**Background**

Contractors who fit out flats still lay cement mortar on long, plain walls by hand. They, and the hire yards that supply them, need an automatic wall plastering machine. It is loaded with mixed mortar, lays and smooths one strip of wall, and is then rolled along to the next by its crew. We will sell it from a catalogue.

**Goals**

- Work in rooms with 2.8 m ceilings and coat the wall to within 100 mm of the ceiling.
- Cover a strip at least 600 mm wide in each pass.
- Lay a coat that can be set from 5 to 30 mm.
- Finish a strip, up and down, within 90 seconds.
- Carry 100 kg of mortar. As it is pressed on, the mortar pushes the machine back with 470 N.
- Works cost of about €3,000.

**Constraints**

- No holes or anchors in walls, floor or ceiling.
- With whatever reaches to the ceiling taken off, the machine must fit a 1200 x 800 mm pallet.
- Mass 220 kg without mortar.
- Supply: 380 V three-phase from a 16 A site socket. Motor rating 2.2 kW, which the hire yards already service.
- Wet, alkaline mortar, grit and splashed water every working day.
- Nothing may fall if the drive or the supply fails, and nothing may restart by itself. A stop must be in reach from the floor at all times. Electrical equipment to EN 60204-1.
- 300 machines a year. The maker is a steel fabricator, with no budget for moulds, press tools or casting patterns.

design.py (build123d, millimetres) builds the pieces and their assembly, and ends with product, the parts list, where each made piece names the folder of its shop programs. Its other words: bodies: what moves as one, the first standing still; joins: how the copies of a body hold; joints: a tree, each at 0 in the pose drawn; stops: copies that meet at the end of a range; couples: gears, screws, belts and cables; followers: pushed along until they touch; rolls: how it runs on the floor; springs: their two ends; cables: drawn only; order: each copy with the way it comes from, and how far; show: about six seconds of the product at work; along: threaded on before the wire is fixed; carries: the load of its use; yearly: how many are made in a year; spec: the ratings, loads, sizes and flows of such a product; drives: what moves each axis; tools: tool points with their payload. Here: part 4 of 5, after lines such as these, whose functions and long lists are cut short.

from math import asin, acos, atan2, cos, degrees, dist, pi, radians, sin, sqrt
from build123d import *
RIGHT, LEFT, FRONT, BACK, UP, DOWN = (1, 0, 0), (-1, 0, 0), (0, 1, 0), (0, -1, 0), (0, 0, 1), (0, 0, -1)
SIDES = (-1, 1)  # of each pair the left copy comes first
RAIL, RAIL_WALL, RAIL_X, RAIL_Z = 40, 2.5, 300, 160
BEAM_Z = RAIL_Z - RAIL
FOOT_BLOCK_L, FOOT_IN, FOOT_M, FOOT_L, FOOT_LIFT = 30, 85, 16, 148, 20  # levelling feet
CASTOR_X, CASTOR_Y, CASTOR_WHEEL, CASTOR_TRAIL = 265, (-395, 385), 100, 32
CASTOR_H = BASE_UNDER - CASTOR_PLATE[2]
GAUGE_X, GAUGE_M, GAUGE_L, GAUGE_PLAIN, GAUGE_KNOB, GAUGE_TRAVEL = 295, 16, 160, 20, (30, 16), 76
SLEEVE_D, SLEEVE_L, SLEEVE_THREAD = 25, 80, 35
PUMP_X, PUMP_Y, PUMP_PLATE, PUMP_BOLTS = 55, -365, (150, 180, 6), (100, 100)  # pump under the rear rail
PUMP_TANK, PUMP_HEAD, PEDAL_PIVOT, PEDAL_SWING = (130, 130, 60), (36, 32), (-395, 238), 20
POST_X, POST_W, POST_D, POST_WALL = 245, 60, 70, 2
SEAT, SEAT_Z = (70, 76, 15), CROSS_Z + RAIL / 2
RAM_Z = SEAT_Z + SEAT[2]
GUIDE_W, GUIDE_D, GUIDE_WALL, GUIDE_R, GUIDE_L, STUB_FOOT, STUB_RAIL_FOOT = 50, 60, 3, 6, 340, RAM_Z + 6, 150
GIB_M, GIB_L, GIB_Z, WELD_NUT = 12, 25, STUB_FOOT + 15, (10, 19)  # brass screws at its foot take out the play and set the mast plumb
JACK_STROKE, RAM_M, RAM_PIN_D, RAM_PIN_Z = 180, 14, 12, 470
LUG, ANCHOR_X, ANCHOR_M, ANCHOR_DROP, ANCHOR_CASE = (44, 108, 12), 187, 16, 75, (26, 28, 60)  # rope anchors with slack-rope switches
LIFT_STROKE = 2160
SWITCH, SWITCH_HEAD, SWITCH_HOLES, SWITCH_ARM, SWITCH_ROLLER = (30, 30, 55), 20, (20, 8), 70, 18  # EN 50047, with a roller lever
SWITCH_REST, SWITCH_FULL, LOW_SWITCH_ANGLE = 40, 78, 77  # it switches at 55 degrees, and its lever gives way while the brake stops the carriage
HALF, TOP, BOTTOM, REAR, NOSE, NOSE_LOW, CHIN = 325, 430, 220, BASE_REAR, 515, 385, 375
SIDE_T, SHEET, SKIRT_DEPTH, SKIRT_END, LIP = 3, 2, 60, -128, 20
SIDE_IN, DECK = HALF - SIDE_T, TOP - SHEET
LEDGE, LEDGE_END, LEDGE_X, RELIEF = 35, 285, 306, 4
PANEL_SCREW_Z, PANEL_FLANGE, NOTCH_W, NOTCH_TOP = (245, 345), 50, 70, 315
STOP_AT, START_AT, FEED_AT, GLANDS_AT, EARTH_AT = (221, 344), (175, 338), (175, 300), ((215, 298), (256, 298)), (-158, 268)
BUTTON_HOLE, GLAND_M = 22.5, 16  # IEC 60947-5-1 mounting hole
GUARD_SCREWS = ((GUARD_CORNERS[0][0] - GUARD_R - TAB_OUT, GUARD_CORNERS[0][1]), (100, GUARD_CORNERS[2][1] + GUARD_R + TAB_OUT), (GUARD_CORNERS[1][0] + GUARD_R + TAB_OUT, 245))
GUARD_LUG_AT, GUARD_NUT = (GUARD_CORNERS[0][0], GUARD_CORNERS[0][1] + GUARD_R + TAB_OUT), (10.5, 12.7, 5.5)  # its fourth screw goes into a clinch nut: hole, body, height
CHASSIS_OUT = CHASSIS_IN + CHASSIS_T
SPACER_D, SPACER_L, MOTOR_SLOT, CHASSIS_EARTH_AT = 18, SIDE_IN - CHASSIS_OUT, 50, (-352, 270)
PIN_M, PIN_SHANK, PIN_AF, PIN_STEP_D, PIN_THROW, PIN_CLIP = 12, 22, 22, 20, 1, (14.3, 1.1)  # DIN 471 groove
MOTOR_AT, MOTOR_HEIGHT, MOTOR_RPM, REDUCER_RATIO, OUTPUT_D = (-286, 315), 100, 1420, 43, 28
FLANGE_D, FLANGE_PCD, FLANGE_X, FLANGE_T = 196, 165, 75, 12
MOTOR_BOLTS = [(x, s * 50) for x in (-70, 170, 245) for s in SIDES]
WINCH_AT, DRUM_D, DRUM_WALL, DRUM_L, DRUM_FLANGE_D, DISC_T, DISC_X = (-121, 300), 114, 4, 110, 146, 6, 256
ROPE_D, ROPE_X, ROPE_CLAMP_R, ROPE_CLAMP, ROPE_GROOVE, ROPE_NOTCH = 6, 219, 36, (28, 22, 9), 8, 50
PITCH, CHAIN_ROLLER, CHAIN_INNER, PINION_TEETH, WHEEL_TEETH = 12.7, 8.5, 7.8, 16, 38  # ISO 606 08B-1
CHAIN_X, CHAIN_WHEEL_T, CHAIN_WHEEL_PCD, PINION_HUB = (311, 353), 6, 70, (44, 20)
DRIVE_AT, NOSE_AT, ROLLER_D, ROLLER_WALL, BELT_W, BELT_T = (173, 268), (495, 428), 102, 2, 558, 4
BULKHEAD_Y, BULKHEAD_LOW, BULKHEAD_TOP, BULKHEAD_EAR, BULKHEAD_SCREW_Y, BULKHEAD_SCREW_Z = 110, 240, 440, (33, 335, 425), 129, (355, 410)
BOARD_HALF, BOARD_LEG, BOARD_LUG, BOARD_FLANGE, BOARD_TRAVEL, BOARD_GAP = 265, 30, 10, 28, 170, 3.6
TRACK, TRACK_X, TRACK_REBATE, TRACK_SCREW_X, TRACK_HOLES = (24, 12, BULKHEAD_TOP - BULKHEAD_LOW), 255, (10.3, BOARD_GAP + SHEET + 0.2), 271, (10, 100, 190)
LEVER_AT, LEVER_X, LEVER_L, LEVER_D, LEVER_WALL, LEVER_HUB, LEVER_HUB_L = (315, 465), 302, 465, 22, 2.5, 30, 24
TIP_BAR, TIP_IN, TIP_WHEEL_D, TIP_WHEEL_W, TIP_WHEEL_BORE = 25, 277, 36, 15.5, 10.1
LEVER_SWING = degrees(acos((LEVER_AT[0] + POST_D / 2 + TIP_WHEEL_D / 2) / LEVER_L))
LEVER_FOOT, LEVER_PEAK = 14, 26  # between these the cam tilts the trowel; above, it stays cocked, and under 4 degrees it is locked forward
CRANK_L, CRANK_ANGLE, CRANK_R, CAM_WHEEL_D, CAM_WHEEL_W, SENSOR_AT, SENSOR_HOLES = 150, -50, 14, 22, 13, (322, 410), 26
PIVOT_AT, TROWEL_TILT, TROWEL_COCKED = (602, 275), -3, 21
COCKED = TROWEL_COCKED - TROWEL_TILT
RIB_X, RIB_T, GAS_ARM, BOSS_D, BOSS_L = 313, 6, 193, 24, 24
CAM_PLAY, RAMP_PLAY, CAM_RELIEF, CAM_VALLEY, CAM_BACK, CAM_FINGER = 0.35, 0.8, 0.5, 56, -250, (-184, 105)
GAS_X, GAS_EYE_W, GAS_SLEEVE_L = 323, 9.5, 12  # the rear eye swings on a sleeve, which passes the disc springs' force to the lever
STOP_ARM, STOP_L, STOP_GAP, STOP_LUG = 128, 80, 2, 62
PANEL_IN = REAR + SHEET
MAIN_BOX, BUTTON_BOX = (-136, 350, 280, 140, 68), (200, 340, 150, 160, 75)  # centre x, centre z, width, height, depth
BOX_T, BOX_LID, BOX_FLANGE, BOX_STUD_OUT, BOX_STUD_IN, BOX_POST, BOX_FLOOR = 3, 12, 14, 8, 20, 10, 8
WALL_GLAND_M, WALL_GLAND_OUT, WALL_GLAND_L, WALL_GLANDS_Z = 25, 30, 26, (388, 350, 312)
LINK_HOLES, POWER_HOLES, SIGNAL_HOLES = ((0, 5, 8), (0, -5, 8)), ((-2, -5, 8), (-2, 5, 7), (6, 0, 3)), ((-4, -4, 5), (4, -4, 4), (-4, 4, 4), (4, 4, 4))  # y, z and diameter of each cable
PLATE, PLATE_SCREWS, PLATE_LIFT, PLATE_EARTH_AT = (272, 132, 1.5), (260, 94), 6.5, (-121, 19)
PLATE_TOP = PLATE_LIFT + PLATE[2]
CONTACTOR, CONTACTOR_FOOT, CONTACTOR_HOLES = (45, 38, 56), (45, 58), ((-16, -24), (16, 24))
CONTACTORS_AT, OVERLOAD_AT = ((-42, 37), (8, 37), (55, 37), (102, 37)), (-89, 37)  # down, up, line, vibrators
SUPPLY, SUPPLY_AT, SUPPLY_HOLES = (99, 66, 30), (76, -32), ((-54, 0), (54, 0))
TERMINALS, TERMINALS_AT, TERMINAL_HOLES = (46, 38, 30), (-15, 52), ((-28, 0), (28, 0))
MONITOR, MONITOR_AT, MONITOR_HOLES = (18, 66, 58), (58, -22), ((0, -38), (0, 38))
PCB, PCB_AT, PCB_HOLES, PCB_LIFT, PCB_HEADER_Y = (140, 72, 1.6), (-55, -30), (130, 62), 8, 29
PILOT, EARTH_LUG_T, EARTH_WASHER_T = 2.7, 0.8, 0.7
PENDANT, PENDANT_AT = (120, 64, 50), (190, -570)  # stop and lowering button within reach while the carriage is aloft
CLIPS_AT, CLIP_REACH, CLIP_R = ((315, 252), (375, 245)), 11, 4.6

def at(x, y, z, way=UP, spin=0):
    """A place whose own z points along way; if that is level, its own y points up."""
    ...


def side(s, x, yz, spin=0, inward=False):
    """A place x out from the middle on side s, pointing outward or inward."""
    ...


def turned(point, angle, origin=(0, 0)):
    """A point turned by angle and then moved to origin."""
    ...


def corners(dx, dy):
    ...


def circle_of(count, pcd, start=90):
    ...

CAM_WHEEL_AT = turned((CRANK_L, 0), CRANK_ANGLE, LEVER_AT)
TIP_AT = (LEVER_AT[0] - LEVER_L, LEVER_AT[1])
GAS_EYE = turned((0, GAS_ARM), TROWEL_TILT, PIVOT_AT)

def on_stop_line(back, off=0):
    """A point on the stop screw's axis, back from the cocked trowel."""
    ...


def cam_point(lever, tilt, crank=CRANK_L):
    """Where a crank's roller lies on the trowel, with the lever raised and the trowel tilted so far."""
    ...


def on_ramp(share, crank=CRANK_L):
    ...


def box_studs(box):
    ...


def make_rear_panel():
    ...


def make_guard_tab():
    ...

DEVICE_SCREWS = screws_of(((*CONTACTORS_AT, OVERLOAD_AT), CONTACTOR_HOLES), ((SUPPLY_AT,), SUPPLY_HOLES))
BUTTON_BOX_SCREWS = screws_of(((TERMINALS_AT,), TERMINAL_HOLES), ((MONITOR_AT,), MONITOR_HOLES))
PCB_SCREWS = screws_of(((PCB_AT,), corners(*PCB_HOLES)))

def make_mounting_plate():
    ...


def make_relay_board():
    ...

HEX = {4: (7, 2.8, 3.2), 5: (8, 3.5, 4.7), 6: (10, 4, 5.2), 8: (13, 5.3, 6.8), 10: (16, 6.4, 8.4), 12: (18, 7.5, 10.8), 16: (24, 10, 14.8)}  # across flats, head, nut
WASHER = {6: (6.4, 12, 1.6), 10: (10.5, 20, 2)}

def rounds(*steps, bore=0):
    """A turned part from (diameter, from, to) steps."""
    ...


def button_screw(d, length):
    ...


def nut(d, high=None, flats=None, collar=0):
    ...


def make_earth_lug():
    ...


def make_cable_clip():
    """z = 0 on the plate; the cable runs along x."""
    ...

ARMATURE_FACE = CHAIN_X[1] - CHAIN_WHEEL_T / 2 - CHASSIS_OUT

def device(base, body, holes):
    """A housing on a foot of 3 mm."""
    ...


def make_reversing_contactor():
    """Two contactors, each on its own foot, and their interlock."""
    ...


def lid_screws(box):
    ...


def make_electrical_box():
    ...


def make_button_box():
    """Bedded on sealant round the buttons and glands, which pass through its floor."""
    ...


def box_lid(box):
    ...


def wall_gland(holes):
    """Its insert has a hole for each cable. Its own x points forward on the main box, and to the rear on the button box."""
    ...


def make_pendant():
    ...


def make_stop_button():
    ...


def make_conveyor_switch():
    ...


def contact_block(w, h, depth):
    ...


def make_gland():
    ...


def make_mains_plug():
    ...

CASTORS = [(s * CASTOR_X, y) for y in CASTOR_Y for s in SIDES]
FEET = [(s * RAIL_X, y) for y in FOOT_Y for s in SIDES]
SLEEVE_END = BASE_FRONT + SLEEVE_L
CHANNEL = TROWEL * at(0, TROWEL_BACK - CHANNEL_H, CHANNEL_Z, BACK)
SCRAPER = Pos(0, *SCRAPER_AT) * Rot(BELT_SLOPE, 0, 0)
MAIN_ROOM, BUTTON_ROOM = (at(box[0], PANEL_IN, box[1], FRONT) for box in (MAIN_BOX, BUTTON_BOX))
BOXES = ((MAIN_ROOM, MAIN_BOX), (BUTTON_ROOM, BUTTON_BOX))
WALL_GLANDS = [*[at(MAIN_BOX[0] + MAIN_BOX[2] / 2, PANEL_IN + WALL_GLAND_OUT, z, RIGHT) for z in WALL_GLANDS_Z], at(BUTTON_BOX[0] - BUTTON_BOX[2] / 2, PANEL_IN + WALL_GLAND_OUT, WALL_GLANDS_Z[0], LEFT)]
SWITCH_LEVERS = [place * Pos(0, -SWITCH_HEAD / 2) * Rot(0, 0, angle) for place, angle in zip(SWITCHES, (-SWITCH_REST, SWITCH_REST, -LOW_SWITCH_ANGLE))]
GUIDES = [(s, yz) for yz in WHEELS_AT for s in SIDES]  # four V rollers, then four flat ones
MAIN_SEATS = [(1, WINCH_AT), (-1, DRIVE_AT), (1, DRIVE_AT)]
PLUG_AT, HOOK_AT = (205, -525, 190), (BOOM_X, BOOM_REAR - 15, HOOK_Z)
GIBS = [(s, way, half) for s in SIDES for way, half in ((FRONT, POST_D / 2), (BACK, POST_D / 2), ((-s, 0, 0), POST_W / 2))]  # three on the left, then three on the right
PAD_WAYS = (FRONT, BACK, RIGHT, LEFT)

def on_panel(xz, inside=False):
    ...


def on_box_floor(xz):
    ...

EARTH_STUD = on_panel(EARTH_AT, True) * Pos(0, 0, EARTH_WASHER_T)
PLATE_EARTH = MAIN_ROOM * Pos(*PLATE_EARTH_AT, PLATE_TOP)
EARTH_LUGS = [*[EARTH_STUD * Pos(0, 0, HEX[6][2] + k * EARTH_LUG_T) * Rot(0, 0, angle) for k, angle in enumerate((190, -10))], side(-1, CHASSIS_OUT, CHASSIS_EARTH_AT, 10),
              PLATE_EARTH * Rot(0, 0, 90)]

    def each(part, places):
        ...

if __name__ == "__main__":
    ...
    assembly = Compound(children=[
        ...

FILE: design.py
        *each(make_guard_tab(), [side(1, HALF, yz, spin) for yz, spin in zip((*GUARD_SCREWS, GUARD_LUG_AT), (180, 90, 0, 90))]),  # Guard tab
        side(1, SIDE_IN, GUARD_LUG_AT, inward=True) * rounds((GUARD_NUT[0], -1.4, 0), (GUARD_NUT[1], 0, GUARD_NUT[2]), bore=8),  # Guard nut-1
        side(1, HALF + SHEET, GUARD_LUG_AT) * button_screw(8, 16),  # Guard screw-1
        Pos(0, REAR, 0) * make_rear_panel(),  # Rear panel-1
        *each(button_screw(6, 10), [on_panel((s * LEDGE_X, z)) for z in PANEL_SCREW_Z for s in SIDES]),  # Panel screw
        # electrics
        on_panel(STOP_AT) * make_stop_button(),  # Emergency stop button-1
        on_box_floor(STOP_AT) * contact_block(44, 44, 46),  # Stop contact block-1
        on_panel(START_AT) * rounds((22, -14, 0), (29, 0, 11), (22, 11, 16)),  # Start button-1
        on_box_floor(START_AT) * contact_block(30, 32, 40),  # Start contact block-1
        on_panel(FEED_AT) * make_conveyor_switch(),  # Conveyor switch-1
        on_box_floor(FEED_AT) * contact_block(30, 32, 40),  # Conveyor contact block-1
        *each(make_gland(), [on_panel(xz) for xz in GLANDS_AT]),  # Cable gland
        *each(nut(GLAND_M, 5, 22), [on_box_floor(xz) for xz in GLANDS_AT]),  # Gland nut
        on_panel(EARTH_AT) * button_screw(6, 16),  # Earth screw-1
        on_panel(EARTH_AT, True) * rounds((11, 0, EARTH_WASHER_T), bore=WASHER[6][0]),  # Earth washer-1
        *each(nut(6), [*[EARTH_STUD * Pos(0, 0, up) for up in (0, HEX[6][2] + 2 * EARTH_LUG_T)], PLATE_EARTH * Pos(0, 0, EARTH_LUG_T)]),  # Earth nut
        PLATE_EARTH * Pos(0, 0, -PLATE[2]) * rounds((6, 0, 12)),  # Earth stud-1
        *each(make_earth_lug(), EARTH_LUGS),  # Earth lug
        side(-1, CHASSIS_OUT + EARTH_LUG_T, CHASSIS_EARTH_AT) * button_screw(6, 8),  # Chassis earth screw-1
        MAIN_ROOM * make_electrical_box(),  # Electrical box-1
        BUTTON_ROOM * make_button_box(),  # Button box-1
        MAIN_ROOM * Pos(0, 0, MAIN_BOX[4]) * Rot(180, 0, 0) * box_lid(MAIN_BOX),  # Electrical box lid-1
        BUTTON_ROOM * Pos(0, 0, BUTTON_BOX[4]) * Rot(180, 0, 0) * box_lid(BUTTON_BOX),  # Button box lid-1
        *each(rounds((4, -16, 0), (8, 0, 3.1)), [room * Pos(*xy, box[4] - 4) for room, box in BOXES for xy in lid_screws(box)]),  # Box lid screw
        *each(rounds((4, 0, 10)), [at(x, REAR, z, FRONT) for x, z in box_studs(MAIN_BOX) + box_studs(BUTTON_BOX)]),  # Box stud
        *each(nut(4), [at(x, PANEL_IN + BOX_T, z, FRONT, 90) for x, z in box_studs(MAIN_BOX) + box_studs(BUTTON_BOX)]),  # Box nut
        *each(wall_gland(LINK_HOLES), [WALL_GLANDS[0], WALL_GLANDS[3]]),  # Link gland
        WALL_GLANDS[1] * wall_gland(POWER_HOLES),  # Power gland-1
        WALL_GLANDS[2] * wall_gland(SIGNAL_HOLES),  # Signal gland-1
        *each(nut(WALL_GLAND_M, 6, 32), [place * Pos(0, 0, -BOX_T - 6) for place in WALL_GLANDS]),  # Wall gland nut
        MAIN_ROOM * Pos(0, 0, PLATE_LIFT) * make_mounting_plate(),  # Mounting plate-1
        MAIN_ROOM * Pos(*CONTACTORS_AT[0], PLATE_TOP) * make_reversing_contactor(),  # Reversing contactor-1
        *each(device(CONTACTOR_FOOT, CONTACTOR, CONTACTOR_HOLES), [MAIN_ROOM * Pos(*xy, PLATE_TOP) for xy in CONTACTORS_AT[2:]]),  # Contactor
        MAIN_ROOM * Pos(*OVERLOAD_AT, PLATE_TOP) * device(CONTACTOR_FOOT, CONTACTOR, CONTACTOR_HOLES),  # Overload relay-1
        MAIN_ROOM * Pos(*SUPPLY_AT, PLATE_TOP) * device((118, 20), SUPPLY, SUPPLY_HOLES),  # Power supply-1
        BUTTON_ROOM * Pos(*TERMINALS_AT, BOX_FLOOR) * device((66, 22), TERMINALS, TERMINAL_HOLES),  # Terminal block-1
        BUTTON_ROOM * Pos(*MONITOR_AT, BOX_FLOOR) * device((MONITOR[0], 86), MONITOR, MONITOR_HOLES),  # Phase monitor-1
        *each(rounds((3.5, -6.5, 0), (6.6, 0, 2.6)), [*[MAIN_ROOM * Pos(*xy, PLATE_TOP + 3) for xy in DEVICE_SCREWS], *[BUTTON_ROOM * Pos(*xy, BOX_FLOOR + 3) for xy in BUTTON_BOX_SCREWS]]),  # Device screw
        *each(rounds((3.5, -6.5, 0), (6.6, 0, 2.6)), [MAIN_ROOM * Pos(*xy, PLATE_TOP) for xy in corners(*PLATE_SCREWS)]),  # Plate screw
        MAIN_ROOM * Pos(*PCB_AT, PLATE_LIFT + PCB_LIFT) * make_relay_board(),  # Relay board-1
        *each(rounds((4.2, 0, PCB_LIFT), bore=3), [MAIN_ROOM * Pos(*xy, PLATE_LIFT) for xy in PCB_SCREWS]),  # Board standoff
        *each(rounds((3, -6, 0), (5.6, 0, 2.4)), [MAIN_ROOM * Pos(*xy, PLATE_LIFT + PCB_LIFT + PCB[2]) for xy in PCB_SCREWS]),  # Board screw
        *each(make_cable_clip(), [side(-1, CHASSIS_OUT, yz) for yz in CLIPS_AT]),  # Cable clip
        *each(button_screw(4, 8), [side(-1, CHASSIS_OUT + 1.6, yz) for yz in CLIPS_AT]),  # Clip screw
        Pos(*PLUG_AT) * make_mains_plug(),  # Mains plug-1
        Pos(*PENDANT_AT, 0) * make_pendant(),  # Stop pendant-1
    ])


# ---------------------------------------------------------------- product

STEEL, STAINLESS, ACETAL, RUBBER = "mild steel S235", "stainless steel 304", "acetal (POM)", "rubber NR"
BLACK, BLUE, GREY, ZINC = "black paint", "#1f6fc4 paint", "#c9c7c6 paint", "zinc steel"
MADE = {
    (STEEL, BLACK): ["Cross beam", "Centre beam", "Foot block", "Side rail", "End rail", "Castor plate", "Jack seat", "Guide tube", "Pump plate", "Thickness sleeve",
                     "Head pad", "Head beam", "Head spigot", "Cable boom", "Rope lug", "Switch hanger", "Winch drum", "Drum flange"],
    (STEEL, ZINC): ["Screw block", "Stub post", "Foot stop", "Stub V rail", "Spigot", "Post", "V rail", "Rung", "Trip wedge", "Striker", "Chassis plate", "Side spacer", "Arm spacer", "Bearing housing",
                    "Drive tube", "Roller tube", "Roller disc", "Roller cap", "Axle ring", "Belt bed", "Tie rod", "Scraper bar", "Lever hub", "Lever tube", "Lever tip",
                    "Lever crank", "Cam pin", "Trowel arm", "Chain tray", "Chain cover", "Cap strip", "Clamp bar", "Skirt bar", "Motor bed"],
    (STEEL, "dark grey paint"): ["Rung socket"],
    (STEEL, BLUE): ["Left side plate", "Right side plate", "Lid", "Bulkhead", "Hopper board", "Guard rim", "Guard face", "Guard tab"],
    (STEEL, GREY): ["Rear panel"],
    ("galvanised steel DX51D", ZINC): ["Mounting plate"],
    ("structural steel S355", ZINC): ["Shaft", "Winch shaft", "Chain wheel"],
    ("steel C45", ZINC): ["Thickness screw", "Guide pin", "V roller", "Flat roller", "Nose axle"],
    (STAINLESS, "stainless steel"): ["Trowel plate", "Trowel channel", "Trowel rib", "Locking rib", "Pivot boss", "Left cheek", "Right cheek"],
    (ACETAL, "#f1e9c6 plastic"): ["Peg", "Lever roller", "Board track", "Slide pad"],
    ("phosphor bronze", "bronze"): ["Cam roller"],
    (RUBBER, "black rubber"): ["Ceiling rubber", "Rear seal", "Scraper blade", "Belt skirt", "Post wiper"],
    ("foam", "black rubber"): ["Board brake strip"],
    ("FR4", "green plastic"): ["Relay board"],
}

FASTENERS = {
    "ISO4017 M6x16": ["Rope clamp screw, thread lock"], "ISO4017 M8x12": ["Castor bolt, thread lock"], "ISO4017 M8x16": ["Pump bolt, thread lock"],
    "ISO4017 M8x20": ["Cross bar bolt", "Bed bolt, thread lock"], "ISO4017 M8x45": ["Belt tension screw, thread lock"], "ISO4017 M8x80": ["Trowel stop screw"],
    "ISO4017 M10x20": ["Motor bolt, thread lock"], "ISO4762 M4x35": ["Switch screw"], "ISO4762 M6x16": ["Vibrator screw, thread lock"], "ISO4762 M6x25": ["Clutch arm screw"],
    "ISO4762 M8x12": ["Catch screw, thread lock"], "ISO4762 M8x25": ["Flange screw"], "ISO7380 M4x8": ["Clip screw", "Sensor screw", "Junction box screw"],
    "ISO7380 M5x20": ["Track screw, thread lock"], "ISO7380 M6x8": ["Seam screw", "Tray screw, thread lock", "Cap strip screw, thread lock", "Chassis earth screw"],
    "ISO7380 M6x10": ["Lid screw", "Panel screw", "Tensioner screw, thread lock"],
    "ISO7380 M6x16": ["Housing screw", "Chain wheel screw, thread lock", "Cheek screw", "Bulkhead screw", "Belt bed screw", "Wiper screw, thread lock", "Scraper screw, thread lock", "Earth screw"],
    "ISO7380 M6x20": ["Striker screw", "Skirt screw, thread lock"], "ISO7380 M8x16": ["Side screw", "Guard screw", "Shaft end screw, thread lock"],
    "ISO7045 M3x6": ["Board screw"], "ISO7045 M4x16": ["Box lid screw"], "TAPPING 3.5x6.5": ["Device screw", "Plate screw"], "ISO4026 M6x8": ["Pinion set screw"],
    "ISO4032 M4": ["Box nut"], "ISO4032 M5": ["Track nut"], "ISO4032 M6": ["Buffer nut", "Earth nut"], "ISO4032 M8": ["Bed nut", "Stop lock nut", "Lever pivot nut", "Gas spring nut"],
    "ISO4032 M16": ["Thickness lock nut", "Foot lock nut"], "ISO4035 M12": ["Gib lock nut"], "ISO4035 M16": ["Rope nut"], "ISO7040 M6": ["Seal nut"], "ISO7040 M12": ["Guide nut"],
    "ISO7089 M6": ["Cheek washer"], "ISO7089 M10": ["Lever washer", "Motor washer"], "DIN6799 8": ["Cam clip"],
    "CLINCH M6": ["Belt bed nut", "Bulkhead nut", "Ledge nut", "Panel nut", "Tensioner nut"], "STUD M4x10": ["Box stud"], "STUD M6x12": ["Earth stud"], "STUD M6x16": ["Peg stud"],
    "STUD M6x20": ["Seal stud"], "STANDOFF M3x8": ["Board standoff"], "BEARING 6004": ["Nose bearing inner ring", "Nose bearing outer ring"],
}
COARSE = {4: 0.7, 5: 0.8, 6: 1, 8: 1.25, 10: 1.5, 12: 1.75, 14: 2, 16: 2}


def thread(d, start, end, male=False, pitch=None):
    return {"male": male, "d": d, "pitch": pitch or COARSE[d], "from": list(start), "to": list(end)}


def bought(name, material, finish, grams, *threads):
    return {"bought": name, "material": material, "finish": finish, "grams": grams, **({"threads": list(threads)} if threads else {})}


def stud(d, low, high, pitch=None):
    return thread(d, (0, 0, low), (0, 0, high), True, pitch)


GEAR_MOTOR, REDUCER = "induction motor 2.2 kW 380 V 1420 rpm frame 100, spring brake 30 N m", "cycloidal reducer 43:1, 250 N m, foot mounted"
CASTOR, PUMP, RAM = "swivel castor 100 mm 350 kg, with a brake on wheel and swivel", "hydraulic foot pump with check, release and 50 bar relief valves, release throttled to 2 l/min", "hydraulic cylinder 32 x 180, 100 bar, with a hose-burst valve in its foot, closing at 4 l/min"
LIMITER, CATCH_UNIT = "friction torque limiter 400 N m, bore 30, with sprocket 08B-1 38 teeth, set to 360 N m", "centrifugal safety catch with bearing, 330 N m, bore 30, locks above 24 rpm"
CLUTCH_UNIT, GAS_SPRING = "electromagnetic tooth clutch 24 V 15 W 100 N m", "gas spring 40 N, stroke 100 mm"
LIMIT_SWITCH, SHOULDER = "roller-lever limit switch EN 50047 IP65 24 V 3 A", "shoulder screw with thread lock, ISO 7379 10 x"
STOP_UNIT, START_UNIT, FEED_UNIT = "emergency stop main switch 22 mm, latching, 4 poles 400 V 16 A", "push button 22 mm, 2 make contacts 24 V 3 A", "selector switch 22 mm 24 V 3 A"
BUTTON_THREAD, BLOCK_THREAD = stud(22, 0, -14, 1.5), thread(22, (0, 0, 0), (0, 0, 14), pitch=1.5)
FOOT_THREADS = [thread(10, (y, -MOTOR_HEIGHT, x), (y, 18 - MOTOR_HEIGHT, x)) for x, y in MOTOR_BOLTS]
WALL_GLAND, WALL_GLAND_THREAD = "cable gland M25 x 1.5 IP68, insert for cables of", stud(WALL_GLAND_M, 0, -10, 1.5)
MAIN_THREADS, BUTTON_THREADS = ([thread(4, (*xy, box[4] - BOX_LID), (*xy, box[4] - BOX_LID - 10)) for xy in lid_screws(box)] for box in (MAIN_BOX, BUTTON_BOX))
UNITS = {
    "Motor stator": bought(GEAR_MOTOR, "aluminium", "#5a6f86 paint", 15500, *FOOT_THREADS[:2],
                           *[thread(8, (u, v, FLANGE_X), (u, v, FLANGE_X - 15)) for u, v in circle_of(4, FLANGE_PCD, 45)]),
    "Motor rotor": bought(GEAR_MOTOR, "steel", "steel", 7500),
    "Motor brake": bought(GEAR_MOTOR, "steel", "#5a6f86 paint", 4000),
    "Reducer case": bought(REDUCER, "cast iron", "#5a6f86 paint", 14500, *FOOT_THREADS[2:]),
    "Reducer input": bought(REDUCER, "steel", "steel", 1500),
    "Reducer output": bought(REDUCER, "steel", "steel", 3000),
    "Pinion": bought("chain sprocket 08B-1 16 teeth, bore 28 with keyway", "steel", "blackened steel", 230, thread(6, (0, PINION_HUB[0] / 2, -13), (0, OUTPUT_D / 2, -13))),
    "Winch chain": bought("roller chain 08B-1, 54 links", "steel", "blackened steel", 470),
    "Conveyor chain": bought("roller chain 08B-1, 100 links", "steel", "blackened steel", 880),
    "Torque limiter": bought(LIMITER, "steel", "blackened steel", 1250),
    "Limiter sprocket": bought(LIMITER, "steel", "blackened steel", 850),
    "Safety catch": bought(CATCH_UNIT, "steel", ZINC, 1100),
    "Catch hub": bought(CATCH_UNIT, "steel", "steel", 750),
    "Chain tensioner": bought("chain tensioner for 08B-1, polyethylene shoe on a slotted bracket", "steel", ZINC, 110),
    "Shaft key": bought("parallel key DIN 6885 A 8 x 7 x 36", "steel", "steel", 15),
    "Shaft bearing inner ring": bought("ball bearing 6006-2RS", "steel", "steel", 45),
    "Shaft bearing outer ring": bought("ball bearing 6006-2RS", "steel", "steel", 75),
    "Guide bearing inner ring": bought("double-row ball bearing 3202-2RS", "steel", "steel", 24),
    "Guide bearing outer ring": bought("double-row ball bearing 3202-2RS", "steel", "steel", 44),
    "Rope turns": bought("steel wire rope 6 mm 6x19, breaking load 20 kN", "steel", "steel", 300),
    "Rope clamp": bought("wire rope clamp plate for 6 mm rope", "steel", ZINC, 35),
    "Rope terminal": bought("swaged rope anchor M16 for 6 mm rope, with spring and slack-rope switch IP65 24 V 3 A", "steel", ZINC, 210, stud(ANCHOR_M, -25, ANCHOR_CASE[1])),
    "Clutch field": bought(CLUTCH_UNIT, "steel", ZINC, 600),
    "Clutch rotor": bought(CLUTCH_UNIT, "steel", ZINC, 750),
    "Clutch armature": bought(CLUTCH_UNIT, "steel", ZINC, 650, *[thread(6, (u, v, ARMATURE_FACE), (u, v, ARMATURE_FACE - 12)) for u, v in circle_of(4, CHAIN_WHEEL_PCD)]),
    "Clutch bush": bought("sintered bronze bush 30 x 38 x 24", "sintered bronze", "bronze", 68),
    "Shaft end washer": bought("mudguard washer 8.4 x 40 x 3", "steel", ZINC, 28),
    "Conveyor belt": bought("low-stretch rubber conveyor belt 558 x 4 with a fabric sliding face, 1040 long, with hinge lacing", "rubber", "black rubber", 2900),
    "Roller lagging": bought("diamond-tread rubber lagging 3 mm, 558 wide", "rubber", "black rubber", 600),
    "Lip seal": bought("push-on edge seal with lip, for 3 mm sheet, 548 long", "rubber EPDM", "grey rubber", 45),
    "Skirt washer": bought("large washer ISO 7093 M6", "steel", ZINC, 3),
    "Wiper washer": bought("large washer ISO 7093 M6", "steel", ZINC, 3),
    "Castor top": bought(CASTOR, "steel", ZINC, 380),
    "Castor fork": bought(CASTOR, "steel", ZINC, 480),
    "Castor wheel": bought(CASTOR, "polyurethane", "#b3232a plastic", 440),
    "Levelling foot": bought("levelling foot M16 x 140, pad 40", "steel", "blackened steel", 290, stud(FOOT_M, 18, FOOT_L)),
    "Foot pump": bought(PUMP, "steel", "#e0a018 paint", 3670, *[thread(8, (u, 15 + v, 0), (u, 15 + v, -14)) for u, v in corners(*PUMP_BOLTS)]),
    "Pump pedal": bought(PUMP, "steel", "dark grey paint", 450),
    "Ram barrel": bought(RAM, "steel", BLACK, 1110, stud(RAM_M, 0, -SEAT[2])),
    "Ram rod": bought(RAM, "steel", "chrome", 1000),
    "Ram pin": bought("slotted spring pin ISO 8752 12 x 60", "spring steel", "blackened steel", 33),
    "Guard nut": bought("self-clinching nut M8", "steel", ZINC, 4, thread(8, (0, 0, -1.4), (0, 0, GUARD_NUT[2]))),
    "Gib nut": bought("hexagon weld nut DIN 929 M12", "steel", ZINC, 14, thread(GIB_M, (0, 0, 0), (0, 0, WELD_NUT[0]))),
    "Gib screw": bought("brass set screw with flat point, ISO 4026 M12 x 25", "brass", "brass", 17, stud(GIB_M, 0, -GIB_L)),
    "Boom bush": bought("strain-relief bush for a 17 mm hole and 10 mm cable", "PA6", "black plastic", 2),
    "Cable clip": bought("P-clip for 7 mm cable", "steel", ZINC, 4),
    "Guide circlip": bought("retaining ring DIN 472 35 x 1.5", "spring steel", "blackened steel", 4) | {"flexible": True},
    "Guide clip": bought("retaining ring DIN 471 15 x 1", "spring steel", "blackened steel", 1) | {"flexible": True},
    "Earth washer": bought("serrated lock washer DIN 6798 A M6, which bites through the paint", "spring steel", ZINC, 0.4),
    "Earth lug": bought("crimp ring terminal M6 for 1.5 mm2", "copper", "tin", 1),
    "Rail plug": bought("tube plug 40 x 40", "LDPE", "black plastic", 8),
    "Beam plug": bought("tube plug 80 x 40", "LDPE", "black plastic", 14),
    "Pad plug": bought("tube plug 60 x 50", "LDPE", "black plastic", 13),
    "Carriage buffer": bought("buffer 20 x 40 with M6 stud", "polyurethane", "white plastic", 20, stud(6, 0, 18)),
    "Lever rest": bought("rubber buffer 20 x 20 with M6 stud", "rubber", "black rubber", 14, stud(6, 0, -18)),
    "Lever bush": bought("sintered bronze bush 10 x 14 x 20", "sintered bronze", "bronze", 10),
    "Trowel bush": bought("sintered bronze bush 10 x 14 x 20", "sintered bronze", "bronze", 10),
    "Lever pivot screw": bought(f"{SHOULDER} 50", "steel", ZINC, 46, stud(8, 0, -13)),
    "Arm screw, thread lock": bought(f"{SHOULDER} 25", "steel", ZINC, 31, stud(8, 0, -13)),
    "Trowel pivot screw": bought(f"{SHOULDER} 25", "steel", ZINC, 31, stud(8, 0, -13)),
    "Lever roller screw": bought(f"{SHOULDER} 16", "steel", ZINC, 25, stud(8, 0, -13)),
    "Gas spring screw": bought(f"{SHOULDER} 12", "steel", ZINC, 23, stud(8, 0, -13)),
    "Gas spring sleeve": bought("flanged sintered bronze bush 10 x 14 x 12, flange 20 x 2", "sintered bronze", "bronze", 8),
    "Friction washer": bought("friction washer 10.5 x 20 x 2", "phenolic laminate", "brown plastic", 1),
    "Lever disc spring": bought("stack of 6 disc springs DIN 2093 A 20, free length 9.3", "stainless spring steel 301", "stainless steel", 12),
    "Gas spring": bought(GAS_SPRING, "steel", BLACK, 210),
    "Vibrator": bought("sealed vibration motor 380 V 40 W 3000 rpm 200 N", "aluminium", "#d9822b paint", 1500),
    "Limit switch": bought(LIMIT_SWITCH, "PA6-GF30", "dark grey plastic", 70),
    "Switch lever": bought(LIMIT_SWITCH, "steel", "steel", 30),
    "Lever sensor": bought("inductive proximity sensor PNP 24 V IP67", "PBT-GF30", "black plastic", 15),
    "Emergency stop button": bought(STOP_UNIT, "PA6", "#d8281e plastic", 40, BUTTON_THREAD),
    "Stop contact block": bought(STOP_UNIT, "PA6", "black plastic", 80, BLOCK_THREAD),
    "Start button": bought(START_UNIT, "PA6", "#d6e6da plastic", 20, BUTTON_THREAD),
    "Start contact block": bought(START_UNIT, "PA6", "black plastic", 25, BLOCK_THREAD),
    "Conveyor switch": bought(FEED_UNIT, "PA6", "#e6d6d4 plastic", 20, BUTTON_THREAD),
    "Conveyor contact block": bought(FEED_UNIT, "PA6", "black plastic", 25, BLOCK_THREAD),
    "Cable gland": bought("cable gland M16 x 1.5 IP68, long thread", "PA6", "white plastic", 8, stud(GLAND_M, 0, -12, 1.5)),
    "Gland nut": bought("gland lock nut M16 x 1.5", "PA6", "white plastic", 2, thread(GLAND_M, (0, 0, 0), (0, 0, 5), pitch=1.5)),
    "Link gland": bought(f"{WALL_GLAND} 2 x 8", "PA6", "light grey plastic", 20, WALL_GLAND_THREAD),
    "Power gland": bought(f"{WALL_GLAND} 8, 7 and 3", "PA6", "light grey plastic", 20, WALL_GLAND_THREAD),
    "Signal gland": bought(f"{WALL_GLAND} 5 and 3 x 4", "PA6", "light grey plastic", 20, WALL_GLAND_THREAD),
    "Wall gland nut": bought("gland lock nut M25 x 1.5", "PA6", "light grey plastic", 3, thread(WALL_GLAND_M, (0, 0, 0), (0, 0, 6), pitch=1.5)),
    "Electrical box": bought("flanged enclosure 280 x 140 x 68 IP66, base", "PC V0", "light grey plastic", 330, *MAIN_THREADS),
    "Electrical box lid": bought("flanged enclosure 280 x 140 x 68 IP66, lid with gasket", "PC V0", "light grey plastic", 170),
    "Button box": bought("flanged enclosure 150 x 160 x 75 IP66, base", "PC V0", "light grey plastic", 240, *BUTTON_THREADS),
    "Button box lid": bought("flanged enclosure 150 x 160 x 75 IP66, lid with gasket", "PC V0", "light grey plastic", 110),
    "Junction box": bought("junction box IP66 with 8 terminals and cable glands", "PC V0", "dark grey plastic", 70),
    "Stop pendant": bought("pendant station IP65 with a latching emergency stop and a push button, 24 V 3 A", "PC V0", "#e8c020 plastic", 260),
    "Contactor": bought("mini contactor 400 V 9 A, coil 24 V 3 W", "PA6", "light grey plastic", 220),
    "Reversing contactor": bought("reversing mini contactor pair 400 V 9 A, interlocked mechanically and by break contacts, coils 24 V 3 W", "PA6", "light grey plastic", 450),
    "Overload relay": bought("thermal overload relay 400 V 4 to 6 A, with a break contact and automatic reset", "PA6", "light grey plastic", 160),
    "Phase monitor": bought("phase sequence and phase loss relay 400 V", "PA6", "light grey plastic", 80),
    "Power supply": bought("enclosed power supply 230 V to 24 V 50 W, fused", "aluminium", "aluminium", 230),
    "Terminal block": bought("terminal block 400 V 16 A: 3 phases, N, PE and 6 control cores", "PA6", "white plastic", 90),
    "Mains plug": bought("circular cable plug 3P+N+PE 400 V 16 A IP67, with phase inverter", "PA6", "white plastic", 120),
    "Snap hook": bought("snap hook 6 x 90", "steel", "blackened steel", 50),
}

pieces = {name: {"folder": name.lower().replace(" ", "_"), "material": material, "finish": finish} for (material, finish), names in MADE.items() for name in names}
pieces |= {name: {"bought": size} for size, names in FASTENERS.items() for name in names} | UNITS
pieces["Side screw"]["finish"], pieces["Guard screw"]["finish"], pieces["Panel screw"]["finish"] = BLUE, BLUE, GREY
pieces["Thickness screw"]["threads"] = [stud(GAUGE_M, -GAUGE_L, -GAUGE_PLAIN)]
pieces["Foot block"]["threads"] = [thread(FOOT_M, (0, -RAIL / 2, 0), (0, RAIL / 2, 0))]
pieces["Guide pin"]["threads"] = [stud(PIN_M, -PIN_SHANK, -3)]
pieces["Trowel arm"]["threads"] = [thread(8, (0, *on_stop_line(STOP_LUG)), (0, *on_stop_line(STOP_LUG - 16)))]
pieces["Thickness sleeve"]["threads"] = [thread(GAUGE_M, (0, 0, SLEEVE_L), (0, 0, SLEEVE_L - SLEEVE_THREAD))]


def n(name, *numbers):
    """Copies of a piece, by their numbers."""
    return [f"{name}-{k}" for k in numbers]


def first(name, count):
    return n(name, *range(1, count + 1))


def of(k, *names):
    """Copy k of each of these pieces."""
    return [f"{name}-{k}" for name in names]


def on(name, k, count):
    """The copies on side k (1 left, 2 right) of a piece that comes in pairs."""
    return n(name, *range(k, count + 1, 2))


def joined(kind, one, *others):
    return [[one, other, kind] for group in others for other in ([group] if isinstance(group, str) else group)]


def put(copies, way=None, travel=30, **more):
    return {"put": [copies] if isinstance(copies, str) else copies, **({"from": list(way), "travel": travel} if way else {}), **more}


def built(name, steps, way, travel):
    """Built aside, then put in."""
    return [{"group": name, "steps": steps}, put(f"@{name}", way, travel)]


def hinge(name, parent, yz, x=0, axis=RIGHT, **more):
    return {"name": name, "type": "hinge", "on": parent, "moves": name, "at": [x, *yz], "axis": list(axis), **more}


def slide(name, parent, moves, point, axis, low, high, **more):
    return {"name": name, "type": "slide", "on": parent, "moves": moves, "at": list(point), "axis": list(axis), "range": [low, high], **more}


def way_of(place):
    return tuple(Plane(place).z_dir)


PAIRS = ((1, -1, "left"), (2, 1, "right"))  # copy number, side, name
LEVER_PIECES = ("Lever hub", "Lever bush", "Lever tube", "Lever tip", "Lever crank", "Lever roller screw", "Cam pin", "Cam clip")
DRUM_TURN = degrees(2 / (DRUM_D + ROPE_D))  # degrees of the winch for each mm of lift
LIFT_SPEED = round(MOTOR_RPM / REDUCER_RATIO * PINION_TEETH / WHEEL_TEETH * 6 / DRUM_TURN)

RIBS = ("Locking rib-1", "Trowel rib-1")
bodies = {
    "base": ["Cross beam-1"],
    "mast": [*[c for k in (1, 2) for c in of(k, "Ram rod", "Ram pin", "Stub post", "Foot stop", "Stub V rail", "Spigot", "Post", "V rail", "Rung", "Trip wedge", "Head pad", "Head spigot",
                                               "Ceiling rubber", "Rope lug", "Rope terminal", "Striker", "Limit switch", "Boom bush", "Junction box screw")],
             *of(1, "Rung socket", "Head beam", "Cable boom", "Switch hanger", "Junction box"), *[c for k in range(1, 7) for c in of(k, "Gib nut", "Gib screw", "Gib lock nut")],
             *first("Switch screw", 4), *first("Seam screw", 4), *first("Pad plug", 4), *first("Rope nut", 4), *first("Striker screw", 4)],
    "carriage": [*of(1, "Motor bed", "Motor stator", "Motor brake", "Reducer case", "Winch chain", "Conveyor chain", "Clutch field", "Clutch arm screw", "Nose axle", "Conveyor belt",
                     "Belt bed", "Bulkhead", "Rear seal", "Board brake strip", "Tie rod", "Scraper bar", "Scraper blade", "Left cheek", "Right cheek", "Left side plate",
                     "Right side plate", "Lid", "Guard rim", "Guard face", "Rear panel", "Emergency stop button", "Stop contact block", "Start button", "Start contact block",
                     "Conveyor switch", "Conveyor contact block", "Earth screw", "Earth washer", "Earth stud", "Chassis earth screw", "Electrical box", "Button box", "Electrical box lid",
                     "Button box lid", "Power gland", "Signal gland", "Mounting plate", "Reversing contactor", "Overload relay", "Phase monitor", "Power supply", "Terminal block",
                     "Relay board", "Chain tray", "Chain cover", "Safety catch", "Chain tensioner", "Guard nut", "Guard screw"),
                 "Limit switch-3", *n("Switch screw", 5, 6),
                 *[c for count, names in {
                     2: ("Chassis plate", "Screw block", "Nose bearing inner ring", "Axle ring", "Belt tension screw, thread lock", "Board track", "Belt skirt", "Skirt bar", "Skirt washer",
                         "Clamp bar", "Lever pivot screw", "Lever pivot nut", "Lever washer", "Lever disc spring", "Lever sensor", "Trowel pivot screw", "Trowel arm", "Trowel stop screw",
                         "Stop lock nut", "Post wiper", "Lever rest", "Gas spring", "Gas spring sleeve", "Lid screw", "Peg", "Peg stud", "Cable gland", "Gland nut", "Link gland", "Cable clip", "Clip screw",
                         "Cap strip", "Contactor", "Tensioner screw, thread lock", "Tensioner nut"),
                     3: ("Seal stud", "Seal nut", "Scraper screw, thread lock", "Earth nut", "Bearing housing", "Shaft bearing outer ring"),
                     4: ("Tray screw, thread lock", "Guard tab", "Flange screw", "Catch screw, thread lock", "Belt bed nut", "Belt bed screw", "Bulkhead nut", "Bulkhead screw", "Cross bar bolt",
                         "Friction washer", "Sensor screw", "Arm spacer", "Arm screw, thread lock", "Cheek screw", "Panel nut", "Carriage buffer", "Buffer nut", "Panel screw",
                         "Earth lug", "Wall gland nut", "Plate screw", "Board standoff", "Board screw", "Cap strip screw, thread lock", "Cheek washer", "Wiper washer", "Wiper screw, thread lock"),
                     6: ("Bed bolt, thread lock", "Bed nut", "Motor bolt, thread lock", "Motor washer", "Skirt screw, thread lock", "Track screw, thread lock", "Track nut"),
                     8: ("Guide pin", "Guide nut", "Guide bearing inner ring", "Guide clip", "Side spacer", "Side screw", "Ledge nut", "Box stud", "Box nut", "Box lid screw"),
                     9: ("Housing screw",), 16: ("Device screw",)}.items() for name in names for c in first(name, count)]],
    "winch": [*of(1, "Winch shaft", "Torque limiter", "Limiter sprocket", "Catch hub", "Shaft bearing inner ring", "Shaft end washer", "Shaft end screw, thread lock"), *n("Shaft key", 1, 3),
              *first("Drum flange", 4), *[c for k in (1, 2) for c in of(k, "Winch drum", "Rope turns", "Rope clamp", "Rope clamp screw, thread lock")]],
    "reducer output": ["Reducer output-1", *first("Pinion", 2), *first("Pinion set screw", 2)],
    "motor rotor": ["Motor rotor-1", "Reducer input-1"],
    "clutch wheel": [*of(1, "Clutch armature", "Clutch bush", "Chain wheel"), *first("Chain wheel screw, thread lock", 4)],
    "conveyor": [*of(1, "Shaft", "Drive tube", "Roller lagging", "Clutch rotor"), *of(2, "Shaft key", "Shaft end washer", "Shaft end screw, thread lock"), *first("Roller disc", 2),
                 *n("Shaft bearing inner ring", 2, 3)],
    "nose roller": ["Roller tube-1", *first("Roller cap", 2), *first("Nose bearing outer ring", 2)],
    "trowel": [*of(1, "Trowel plate", "Trowel channel", "Lip seal"), *RIBS, *first("Vibrator screw, thread lock", 8),
               *[c for k in (1, 2) for c in of(k, "Pivot boss", "Trowel bush", "Vibrator", "Gas spring screw", "Gas spring nut")]],
    "hopper board": ["Hopper board-1"], "pedal": ["Pump pedal-1"], "hook": ["Snap hook-1"], "plug": ["Mains plug-1"],
}
joints = [
    slide("jack", "base", "mast", (POST_X, 0, RAM_Z + GUIDE_L / 2), UP, 0, JACK_STROKE),
    slide("lift", "mast", "carriage", (0, 0, WINCH_AT[1]), UP, 0, LIFT_STROKE),
    hinge("winch", "carriage", WINCH_AT, axis=RIGHT), hinge("reducer output", "carriage", MOTOR_AT), hinge("motor rotor", "carriage", MOTOR_AT),
    hinge("conveyor", "carriage", DRIVE_AT, axis=LEFT), hinge("clutch wheel", "carriage", DRIVE_AT, CHAIN_X[1]), hinge("nose roller", "carriage", NOSE_AT, axis=LEFT),
    hinge("trowel", "carriage", PIVOT_AT, range=[0, COCKED + 0.8]),
    slide("hopper board", "carriage", "hopper board", (0, BULKHEAD_Y - BOARD_GAP, BULKHEAD_LOW + TRACK[2] / 2), UP, 0, BOARD_TRAVEL, holds_by=["Board brake strip-1", "Hopper board-1"]),
    hinge("pedal", "base", PEDAL_PIVOT, PUMP_X, range=[0, PEDAL_SWING], holds_by=["Foot pump-1", "Pump pedal-1"]),
    hinge("hook", "mast", HOOK_AT[1:], HOOK_AT[0], slack=True), hinge("plug", "carriage", PLUG_AT[1:], PLUG_AT[0], slack=True),
]
couples = [
    {"follows": "winch", "drive": "lift", "ratio": -DRUM_TURN, "cable": True},
    {"follows": "reducer output", "drive": "winch", "between": ["Pinion-1", "Limiter sprocket-1"], "belt": "Winch chain-1"},
    {"follows": "motor rotor", "drive": "reducer output", "ratio": -REDUCER_RATIO, "between": ["Reducer input-1", "Reducer output-1"], "unit": True},
    {"follows": "clutch wheel", "drive": "reducer output", "between": ["Chain wheel-1", "Pinion-2"], "belt": "Conveyor chain-1"},
    {"follows": "nose roller", "drive": "conveyor", "between": ["Roller tube-1", "Roller lagging-1"], "belt": "Conveyor belt-1"},
]
followers = [{"joint": "trowel", "between": ["Locking rib-1", "Cam roller-1"], "pushed": True}]  # the slot drives it both ways
stops = [
    {"joint": "jack", "at": 0, "between": ["Ram rod-1", "Ram barrel-1"]}, {"joint": "jack", "at": JACK_STROKE, "between": ["Ram rod-1", "Ram barrel-1"]},
    {"joint": "lift", "at": 0, "between": ["Carriage buffer-1", "End rail-1"]}, {"joint": "lift", "at": LIFT_STROKE, "between": ["Post wiper-1", "Striker-1"]},
    {"joint": "hopper board", "at": 0, "between": ["Hopper board-1", "Bulkhead-1"]}, {"joint": "hopper board", "at": BOARD_TRAVEL, "between": ["Hopper board-1", "Board track-1"]},
]
springs = []
for k, (name, parent, axis, angle, cam) in enumerate((("top switch", "mast", FRONT, SWITCH_REST, "Lid-1"), ("back-up switch", "mast", BACK, SWITCH_REST, "Lid-1"),
                                                     ("bottom switch", "carriage", RIGHT, LOW_SWITCH_ANGLE, "Foot stop-1")), 1):
    x, *yz = (SWITCH_LEVERS[k - 1] * Pos(0, 0, SWITCH[1] - 10)).position
    bodies[name] = of(k, "Switch lever")
    joints.append(hinge(name, parent, yz, x, axis, range=[SWITCH_REST - angle, SWITCH_FULL + 3 - angle]))
    followers.append({"joint": name, "between": [f"Switch lever-{k}", cam], "toward": -1})
for k, (x, y) in enumerate(CASTORS, 1):
    bodies |= {f"castor {k}": of(k, "Castor fork"), f"wheel {k}": of(k, "Castor wheel")}
    joints += [hinge(f"castor {k}", "base", (y, CASTOR_H - 10), x, UP), hinge(f"wheel {k}", f"castor {k}", (y - CASTOR_TRAIL, CASTOR_WHEEL / 2), x)]
for k, (x, y) in enumerate(FEET, 1):
    bodies[f"foot {k}"] = of(k, "Levelling foot", "Foot lock nut")
    joints.append(hinge(f"foot {k}", "base", (y, BEAM_Z), x, DOWN, type="screw", pitch=2, range=[0, FOOT_LIFT * 180], holds_by=of(k, "Foot lock nut", "Foot block")))
for k, (s, yz) in enumerate(GUIDES, 1):
    bodies[f"guide roller {k}"] = [f"V roller-{k}" if k <= 4 else f"Flat roller-{k - 4}", *of(k, "Guide bearing outer ring", "Guide circlip")]
    joints.append(hinge(f"guide roller {k}", "carriage", yz, s * POST_X))
for k, s, hand in PAIRS:
    bodies |= {f"{hand} lever": of(k, *LEVER_PIECES), f"{hand} lever roller": of(k, "Lever roller"), f"{hand} cam roller": of(k, "Cam roller"),
               f"{hand} thickness screw": of(k, "Thickness screw", "Thickness lock nut")}
    joints += [hinge(f"{hand} lever", "carriage", LEVER_AT, s * LEVER_X, LEFT, range=[0, LEVER_SWING], holds_by=of(k, "Friction washer", "Lever hub"),
                     **({"after": {"left lever": LEVER_SWING}} if s > 0 else {})),  # the left lever unlocks the trowel: it is raised first, or both together
               hinge(f"{hand} lever roller", f"{hand} lever", TIP_AT, s * (TIP_IN - 8)), hinge(f"{hand} cam roller", f"{hand} lever", CAM_WHEEL_AT, s * RIB_X),
               hinge(f"{hand} thickness screw", "base", (SLEEVE_END - 15, RAIL_Z), s * GAUGE_X, FRONT, type="screw", pitch=2, range=[0, GAUGE_TRAVEL * 180], comes_out=True,
                     holds_by=of(k, "Thickness lock nut", "Thickness sleeve"))]
    springs.append({"copy": f"Gas spring-{k}", "from": ["carriage", [s * GAS_X, *LEVER_AT]], "to": ["trowel", [s * GAS_X, *GAS_EYE]]})
    stops += [{"joint": f"{hand} lever", "at": 0, "between": of(k, "Lever tube", "Lever rest")}, {"joint": f"{hand} lever", "at": LEVER_SWING, "between": of(k, "Lever roller", "Post")}]

# Welds are MIG fillets, TIG on the trowel and the guard; the spigots are plug-welded.
joins = [
    *joined("weld", "Cross beam-1", first("Centre beam", 2), first("Jack seat", 2)), *joined("weld", "Pump plate-1", "End rail-1"),
    *joined("weld", "End rail-2", first("Thickness sleeve", 2)), *joined("weld", "Rung socket-1", "Post-2"),
    *joined("weld", "Head beam-1", first("Head pad", 2), first("Rope lug", 2), "Cable boom-1", "Switch hanger-1"),
    *joined("weld", "Winch shaft-1", first("Drum flange", 4)), *joined("press", "Winch shaft-1", "Shaft bearing inner ring-1"), *joined("press", "Clutch armature-1", "Clutch bush-1"),
    *joined("weld", "Shaft-1", first("Roller disc", 2)), *joined("press", "Shaft-1", n("Shaft bearing inner ring", 2, 3)), *joined("weld", "Drive tube-1", first("Roller disc", 2)),
    *joined("glue", "Drive tube-1", "Roller lagging-1"), *joined("weld", "Roller tube-1", first("Roller cap", 2)),
    *joined("weld", "Trowel plate-1", "Trowel channel-1", RIBS), *joined("weld", "Guard rim-1", "Guard face-1", first("Guard tab", 4)), *joined("press", "Right side plate-1", first("Tensioner nut", 2), "Guard nut-1"),
    *joined("glue", "Bulkhead-1", "Board brake strip-1"), *joined("press", "Bulkhead-1", first("Bulkhead nut", 4), first("Seal stud", 3)), *joined("clamp", "Lip seal-1", "Trowel plate-1"),
    *joined("press", "Belt bed-1", first("Belt bed nut", 4)), *joined("press", "Cross beam-1", first("Beam plug", 2)),
    *joined("press", "Cable boom-1", first("Boom bush", 2)), *joined("press", "Rear panel-1", first("Box stud", 8), first("Peg stud", 2)),
    *joined("press", "Mounting plate-1", first("Board standoff", 4), "Earth stud-1"),
]
for k in range(1, 5):
    pair_k, end_k = 2 - k % 2, (k + 1) // 2
    joins += [*joined("weld", f"Centre beam-{pair_k}", of(k, "Foot block", "Side rail")), *joined("weld", f"End rail-{end_k}", of(k, "Side rail", "Castor plate")),
              *joined("weld", f"Side rail-{k}", f"Castor plate-{k}"), *joined("press", f"End rail-{end_k}", f"Rail plug-{k}"), *joined("press", f"Side rail-{k}", f"Rail plug-{k + 4}"),
              *joined("press", f"Head pad-{pair_k}", f"Pad plug-{k}"),
              *joined("press", f"V roller-{k}", f"Guide bearing outer ring-{k}"), *joined("press", f"Flat roller-{k}", f"Guide bearing outer ring-{k + 4}")]
for k, s, hand in PAIRS:
    joins += [*joined("weld", f"Jack seat-{k}", f"Guide tube-{k}"), *joined("weld", f"Stub post-{k}", of(k, "Stub V rail", "Spigot", "Foot stop")), *joined("press", f"Stub post-{k}", f"Ram pin-{k}"),
              *joined("press", f"Guide tube-{k}", n("Slide pad", *range(4 * k - 3, 4 * k + 1))), *joined("weld", f"Stub post-{k}", n("Gib nut", *range(3 * k - 2, 3 * k + 1))),
              *joined("weld", f"Post-{k}", of(k, "V rail", "Trip wedge"), first("Rung", 2)), *joined("weld", f"Head pad-{k}", f"Head spigot-{k}"),
              *joined("glue", f"Head pad-{k}", f"Ceiling rubber-{k}"), *joined("weld", f"Chassis plate-{k}", f"Screw block-{k}", on("Side spacer", k, 8), on("Arm spacer", k, 4)),
              *joined("weld", f"Winch drum-{k}", n("Drum flange", k, k + 2)), *joined("linked", f"Winch drum-{k}", f"Rope turns-{k}"),
              *joined("press", f"Roller cap-{k}", f"Nose bearing outer ring-{k}"), *joined("weld", f"Lever crank-{k}", f"Cam pin-{k}"),
              *joined("weld", f"Lever hub-{k}", of(k, "Lever tube", "Lever crank")), *joined("weld", f"Lever tube-{k}", f"Lever tip-{k}"), *joined("press", f"Lever hub-{k}", f"Lever bush-{k}"),
              *joined("weld", RIBS[k - 1], f"Pivot boss-{k}", "Trowel channel-1"), *joined("press", f"Pivot boss-{k}", f"Trowel bush-{k}"),
              *joined("press", f"{hand.capitalize()} side plate-1", on("Ledge nut", k, 8), on("Panel nut", k, 4))]


def both(steps):
    """The steps for the left side, then for the right: steps(k, out, inward, hand)."""
    return [step for k, s, hand in PAIRS for step in steps(k, (s, 0, 0), (-s, 0, 0), hand)]


def chassis_steps(k, out, inward):
    return [put(f"Chassis plate-{k}"), put([f"Screw block-{k}", *on("Side spacer", k, 8), *on("Arm spacer", k, 4)], out), put(f"Belt skirt-{k}", inward),
            put(of(k, "Skirt bar", "Skirt washer"), inward), put(on("Skirt screw, thread lock", k, 6), inward), put(f"Cap strip-{k}", UP), put(on("Cap strip screw, thread lock", k, 4), out)]


def guide_steps(k, s):
    roller, out, inward = bodies[f"guide roller {k}"][0], (s, 0, 0), (-s, 0, 0)
    steps = [put(roller), put(of(k, "Guide bearing inner ring", "Guide bearing outer ring"), inward), put(f"Guide circlip-{k}", inward, 20), put(f"Guide pin-{k}", out, 50),
             put(f"Guide clip-{k}", inward, 20)]
    return [*built(f"guide roller {k}", steps, inward, 30), put(f"Guide nut-{k}", out)]


def housing_steps(k, s):
    out = (s, 0, 0)
    return [put(of(k, "Shaft bearing inner ring", "Shaft bearing outer ring"), out, 90), put(f"Bearing housing-{k}", out, 90), put(n("Housing screw", 3 * k - 2, 3 * k - 1, 3 * k), out)]


def stub_steps(k, out, inward, hand):
    gibs = [(g, way) for g, (s, way, _) in enumerate(GIBS, 1) if s == out[0]]
    stub = [put(f"Stub post-{k}"), put(f"Spigot-{k}", UP, 110), put(f"Stub V rail-{k}", BACK), put(f"Foot stop-{k}", out), *[put(f"Gib nut-{g}", way) for g, way in gibs]]
    return [*[put(f"Slide pad-{p}", way) for p, way in enumerate(PAD_WAYS, 4 * k - 3)], put(of(k, "Ram barrel", "Ram rod"), UP, 390), *built(f"{hand} stub", stub, UP, 380),
            put(f"Ram pin-{k}", out, 70), *[put(f"{name}-{g}", way) for g, way in gibs for name in ("Gib screw", "Gib lock nut")]]


def locked(name, screw, lock_nut, way, travel):
    """A screw that goes in with its lock nut on it."""
    return built(name, [put(screw), put(lock_nut, tuple(-v for v in way), travel + 100)], way, travel)


ON_TROWEL, ON_BLADE = way_of(CHANNEL), way_of(SCRAPER * at(0, 0, 0, FRONT))
panel_steps = [
    put("Rear panel-1"), put(first("Box stud", 8), BACK), put(first("Peg stud", 2), DOWN), put("Earth screw-1", BACK), put("Earth washer-1", FRONT),
    put("Earth nut-1", FRONT), put("Earth lug-1", FRONT), put("Earth lug-2", FRONT), put("Earth nut-2", FRONT),
    put(of(1, "Electrical box", "Button box"), FRONT), put(first("Box nut", 8), FRONT),
    put(of(1, "Emergency stop button", "Start button", "Conveyor switch") + first("Cable gland", 2), BACK),
    put(of(1, "Stop contact block", "Start contact block", "Conveyor contact block") + first("Gland nut", 2), FRONT, 70),
    *built("mounting plate", [put("Mounting plate-1"), put([*first("Board standoff", 4), "Earth stud-1"], BACK), put("Earth lug-4", FRONT), put("Earth nut-3", FRONT)], FRONT, 70),
    put(first("Plate screw", 4), FRONT, 70), put(of(1, "Link gland", "Power gland", "Signal gland"), RIGHT, 20), put("Link gland-2", LEFT, 20),
    *[put(f"Wall gland nut-{k}", path=[[8 * s, 0, 0], [0, 70, 0]]) for k, s in enumerate((-1, -1, -1, 1), 1)],
    put(first("Contactor", 2) + of(1, "Reversing contactor", "Overload relay", "Power supply", "Terminal block", "Phase monitor", "Relay board"), FRONT, 70),
    put(first("Device screw", 16) + first("Board screw", 4), FRONT, 70), put(of(1, "Electrical box lid", "Button box lid"), FRONT), put(first("Box lid screw", 8), FRONT),
]
trowel_steps = [
    put("Trowel plate-1"), put("Trowel channel-1", ON_TROWEL),
    *both(lambda k, out, inward, hand: built(f"{hand} rib", [put(RIBS[k - 1]), put(f"Pivot boss-{k}", out)], ON_TROWEL, 60)),
    *both(lambda k, out, inward, hand: [put(f"Trowel bush-{k}", out)]), put(first("Vibrator", 2), ON_TROWEL), put(first("Vibrator screw, thread lock", 8), ON_TROWEL),
    put("Lip seal-1", ON_TROWEL),
]
# A lever goes in after the trowel: its cam roller runs down the slot, and it is then laid flat.
CAM_WAY = [cam_point(LEVER_FOOT, TROWEL_TILT), *[on_ramp(k / 8, CRANK_L - CAM_PLAY) for k in range(1, 10)]]
lever_path = [*[[0, *turned((b[0] - a[0], b[1] - a[1]), TROWEL_TILT)] for a, b in zip(CAM_WAY, CAM_WAY[1:])], [0, 0, 120]]


def lever_steps(k, out, inward, hand):
    steps = [put(f"Lever hub-{k}"), put(f"Lever tube-{k}", BACK), put(f"Lever tip-{k}", BACK), put(f"Lever crank-{k}", DOWN), put(f"Cam pin-{k}", out), put(f"Lever bush-{k}", out),
             put(f"Cam roller-{k}", out), put(f"Cam clip-{k}", DOWN, 15), put(f"Lever roller-{k}", inward), put(f"Lever roller screw-{k}", inward, 40)]
    return [put(f"Friction washer-{k}", out), {"group": f"{hand} lever", "steps": steps},
            put(f"@{hand} lever", turn={"at": [0, *LEVER_AT], "axis": list(LEFT), "angle": LEVER_FOOT}, path=lever_path),
            put(f"Friction washer-{k + 2}", out), put(f"Gas spring sleeve-{k}", out), put(f"Gas spring-{k}", out), put(f"Lever washer-{k}", out), put(f"Lever disc spring-{k}", out),
            put(f"Lever pivot screw-{k}", out, 70), put(f"Lever pivot nut-{k}", inward)]


gear_motor_steps = [put(of(1, "Reducer case", "Reducer input", "Reducer output")), put(of(1, "Motor stator", "Motor rotor", "Motor brake"), LEFT, 50), put(first("Flange screw", 4), RIGHT)]
carriage_steps = [
    *chassis_steps(1, LEFT, RIGHT),
    *built("lift drive", [put("Motor bed-1"), *built("gear motor", gear_motor_steps, UP, 100), put(first("Motor washer", 6), DOWN), put(first("Motor bolt, thread lock", 6), DOWN)], RIGHT, 50),
    put(on("Bed nut", 1, 6), UP, 20), put(on("Bed bolt, thread lock", 1, 6), LEFT),
    *built("hopper back", [put("Bulkhead-1"), *both(lambda k, out, inward, hand: [put(on("Bulkhead nut", k, 4), inward)]), put(first("Seal stud", 3) + ["Board brake strip-1"], BACK),
                           put("Rear seal-1", FRONT), put("Clamp bar-1", FRONT), put(first("Seal nut", 3), FRONT), put("Hopper board-1", BACK, 40),
                           put(first("Board track", 2), BACK), put(first("Track screw, thread lock", 6), BACK), put(first("Track nut", 6), FRONT, 6)], RIGHT, 50),
    put(on("Bulkhead screw", 1, 4), LEFT),
    *built("belt bed", [put("Belt bed-1"), *both(lambda k, out, inward, hand: [put(on("Belt bed nut", k, 4), inward)])], RIGHT, 50), put(on("Belt bed screw", 1, 4), LEFT),
    {"group": "winch", "steps": [put("Winch shaft-1"), *both(lambda k, out, inward, hand: [put(f"Drum flange-{k}", out, 220), put(f"Winch drum-{k}", out, 220), put(f"Drum flange-{k + 2}", out, 110)]),
                                 *both(lambda k, out, inward, hand: [put(f"Rope turns-{k}", in_place="wound"), put(f"Rope clamp-{k}", out), put(f"Rope clamp screw, thread lock-{k}", out)])]},
    put("@winch", path=[[42, 0, 0], [0, 0, 250]]),
    *built("drive roller", [put("Shaft-1"), put("Roller disc-1", LEFT, 50), put("Roller disc-2", RIGHT, 110), put("Drive tube-1", LEFT, 660), put("Roller lagging-1", in_place="wound")], RIGHT, 50),
    *built("nose roller", [put("Roller tube-1"), *both(lambda k, out, inward, hand: [put(f"Roller cap-{k}", out)]), put("Nose axle-1", RIGHT, 620),
                           *both(lambda k, out, inward, hand: [put(of(k, "Nose bearing inner ring", "Nose bearing outer ring"), out, 50), put(f"Axle ring-{k}", out)])], RIGHT, 50),
    put("Tie rod-1", RIGHT),
    *built("scraper", [put("Scraper bar-1"), put("Scraper blade-1", ON_BLADE), put("Clamp bar-2", ON_BLADE), put(first("Scraper screw, thread lock", 3), ON_BLADE)], RIGHT, 50),
    *built("right chassis", chassis_steps(2, RIGHT, LEFT), RIGHT, 100), put(on("Bed nut", 2, 6), UP, 20),
    put(on("Bed bolt, thread lock", 2, 6) + on("Belt bed screw", 2, 4) + on("Bulkhead screw", 2, 4), RIGHT),
    *[step for k, (s, yz) in enumerate(MAIN_SEATS, 1) for step in housing_steps(k, s)],
    put("Shaft key-3", path=[[0, 6, 0], [-45, 0, 0]]), put(of(1, "Safety catch", "Catch hub"), LEFT, 50), put(first("Catch screw, thread lock", 4), LEFT),
    # The eccentric pins are set and locked here, on a gauge made of two lengths of post. Wear is taken up at the front ones, with a long spanner from below.
    *[step for k, (s, yz) in enumerate(GUIDES, 1) for step in guide_steps(k, s)],
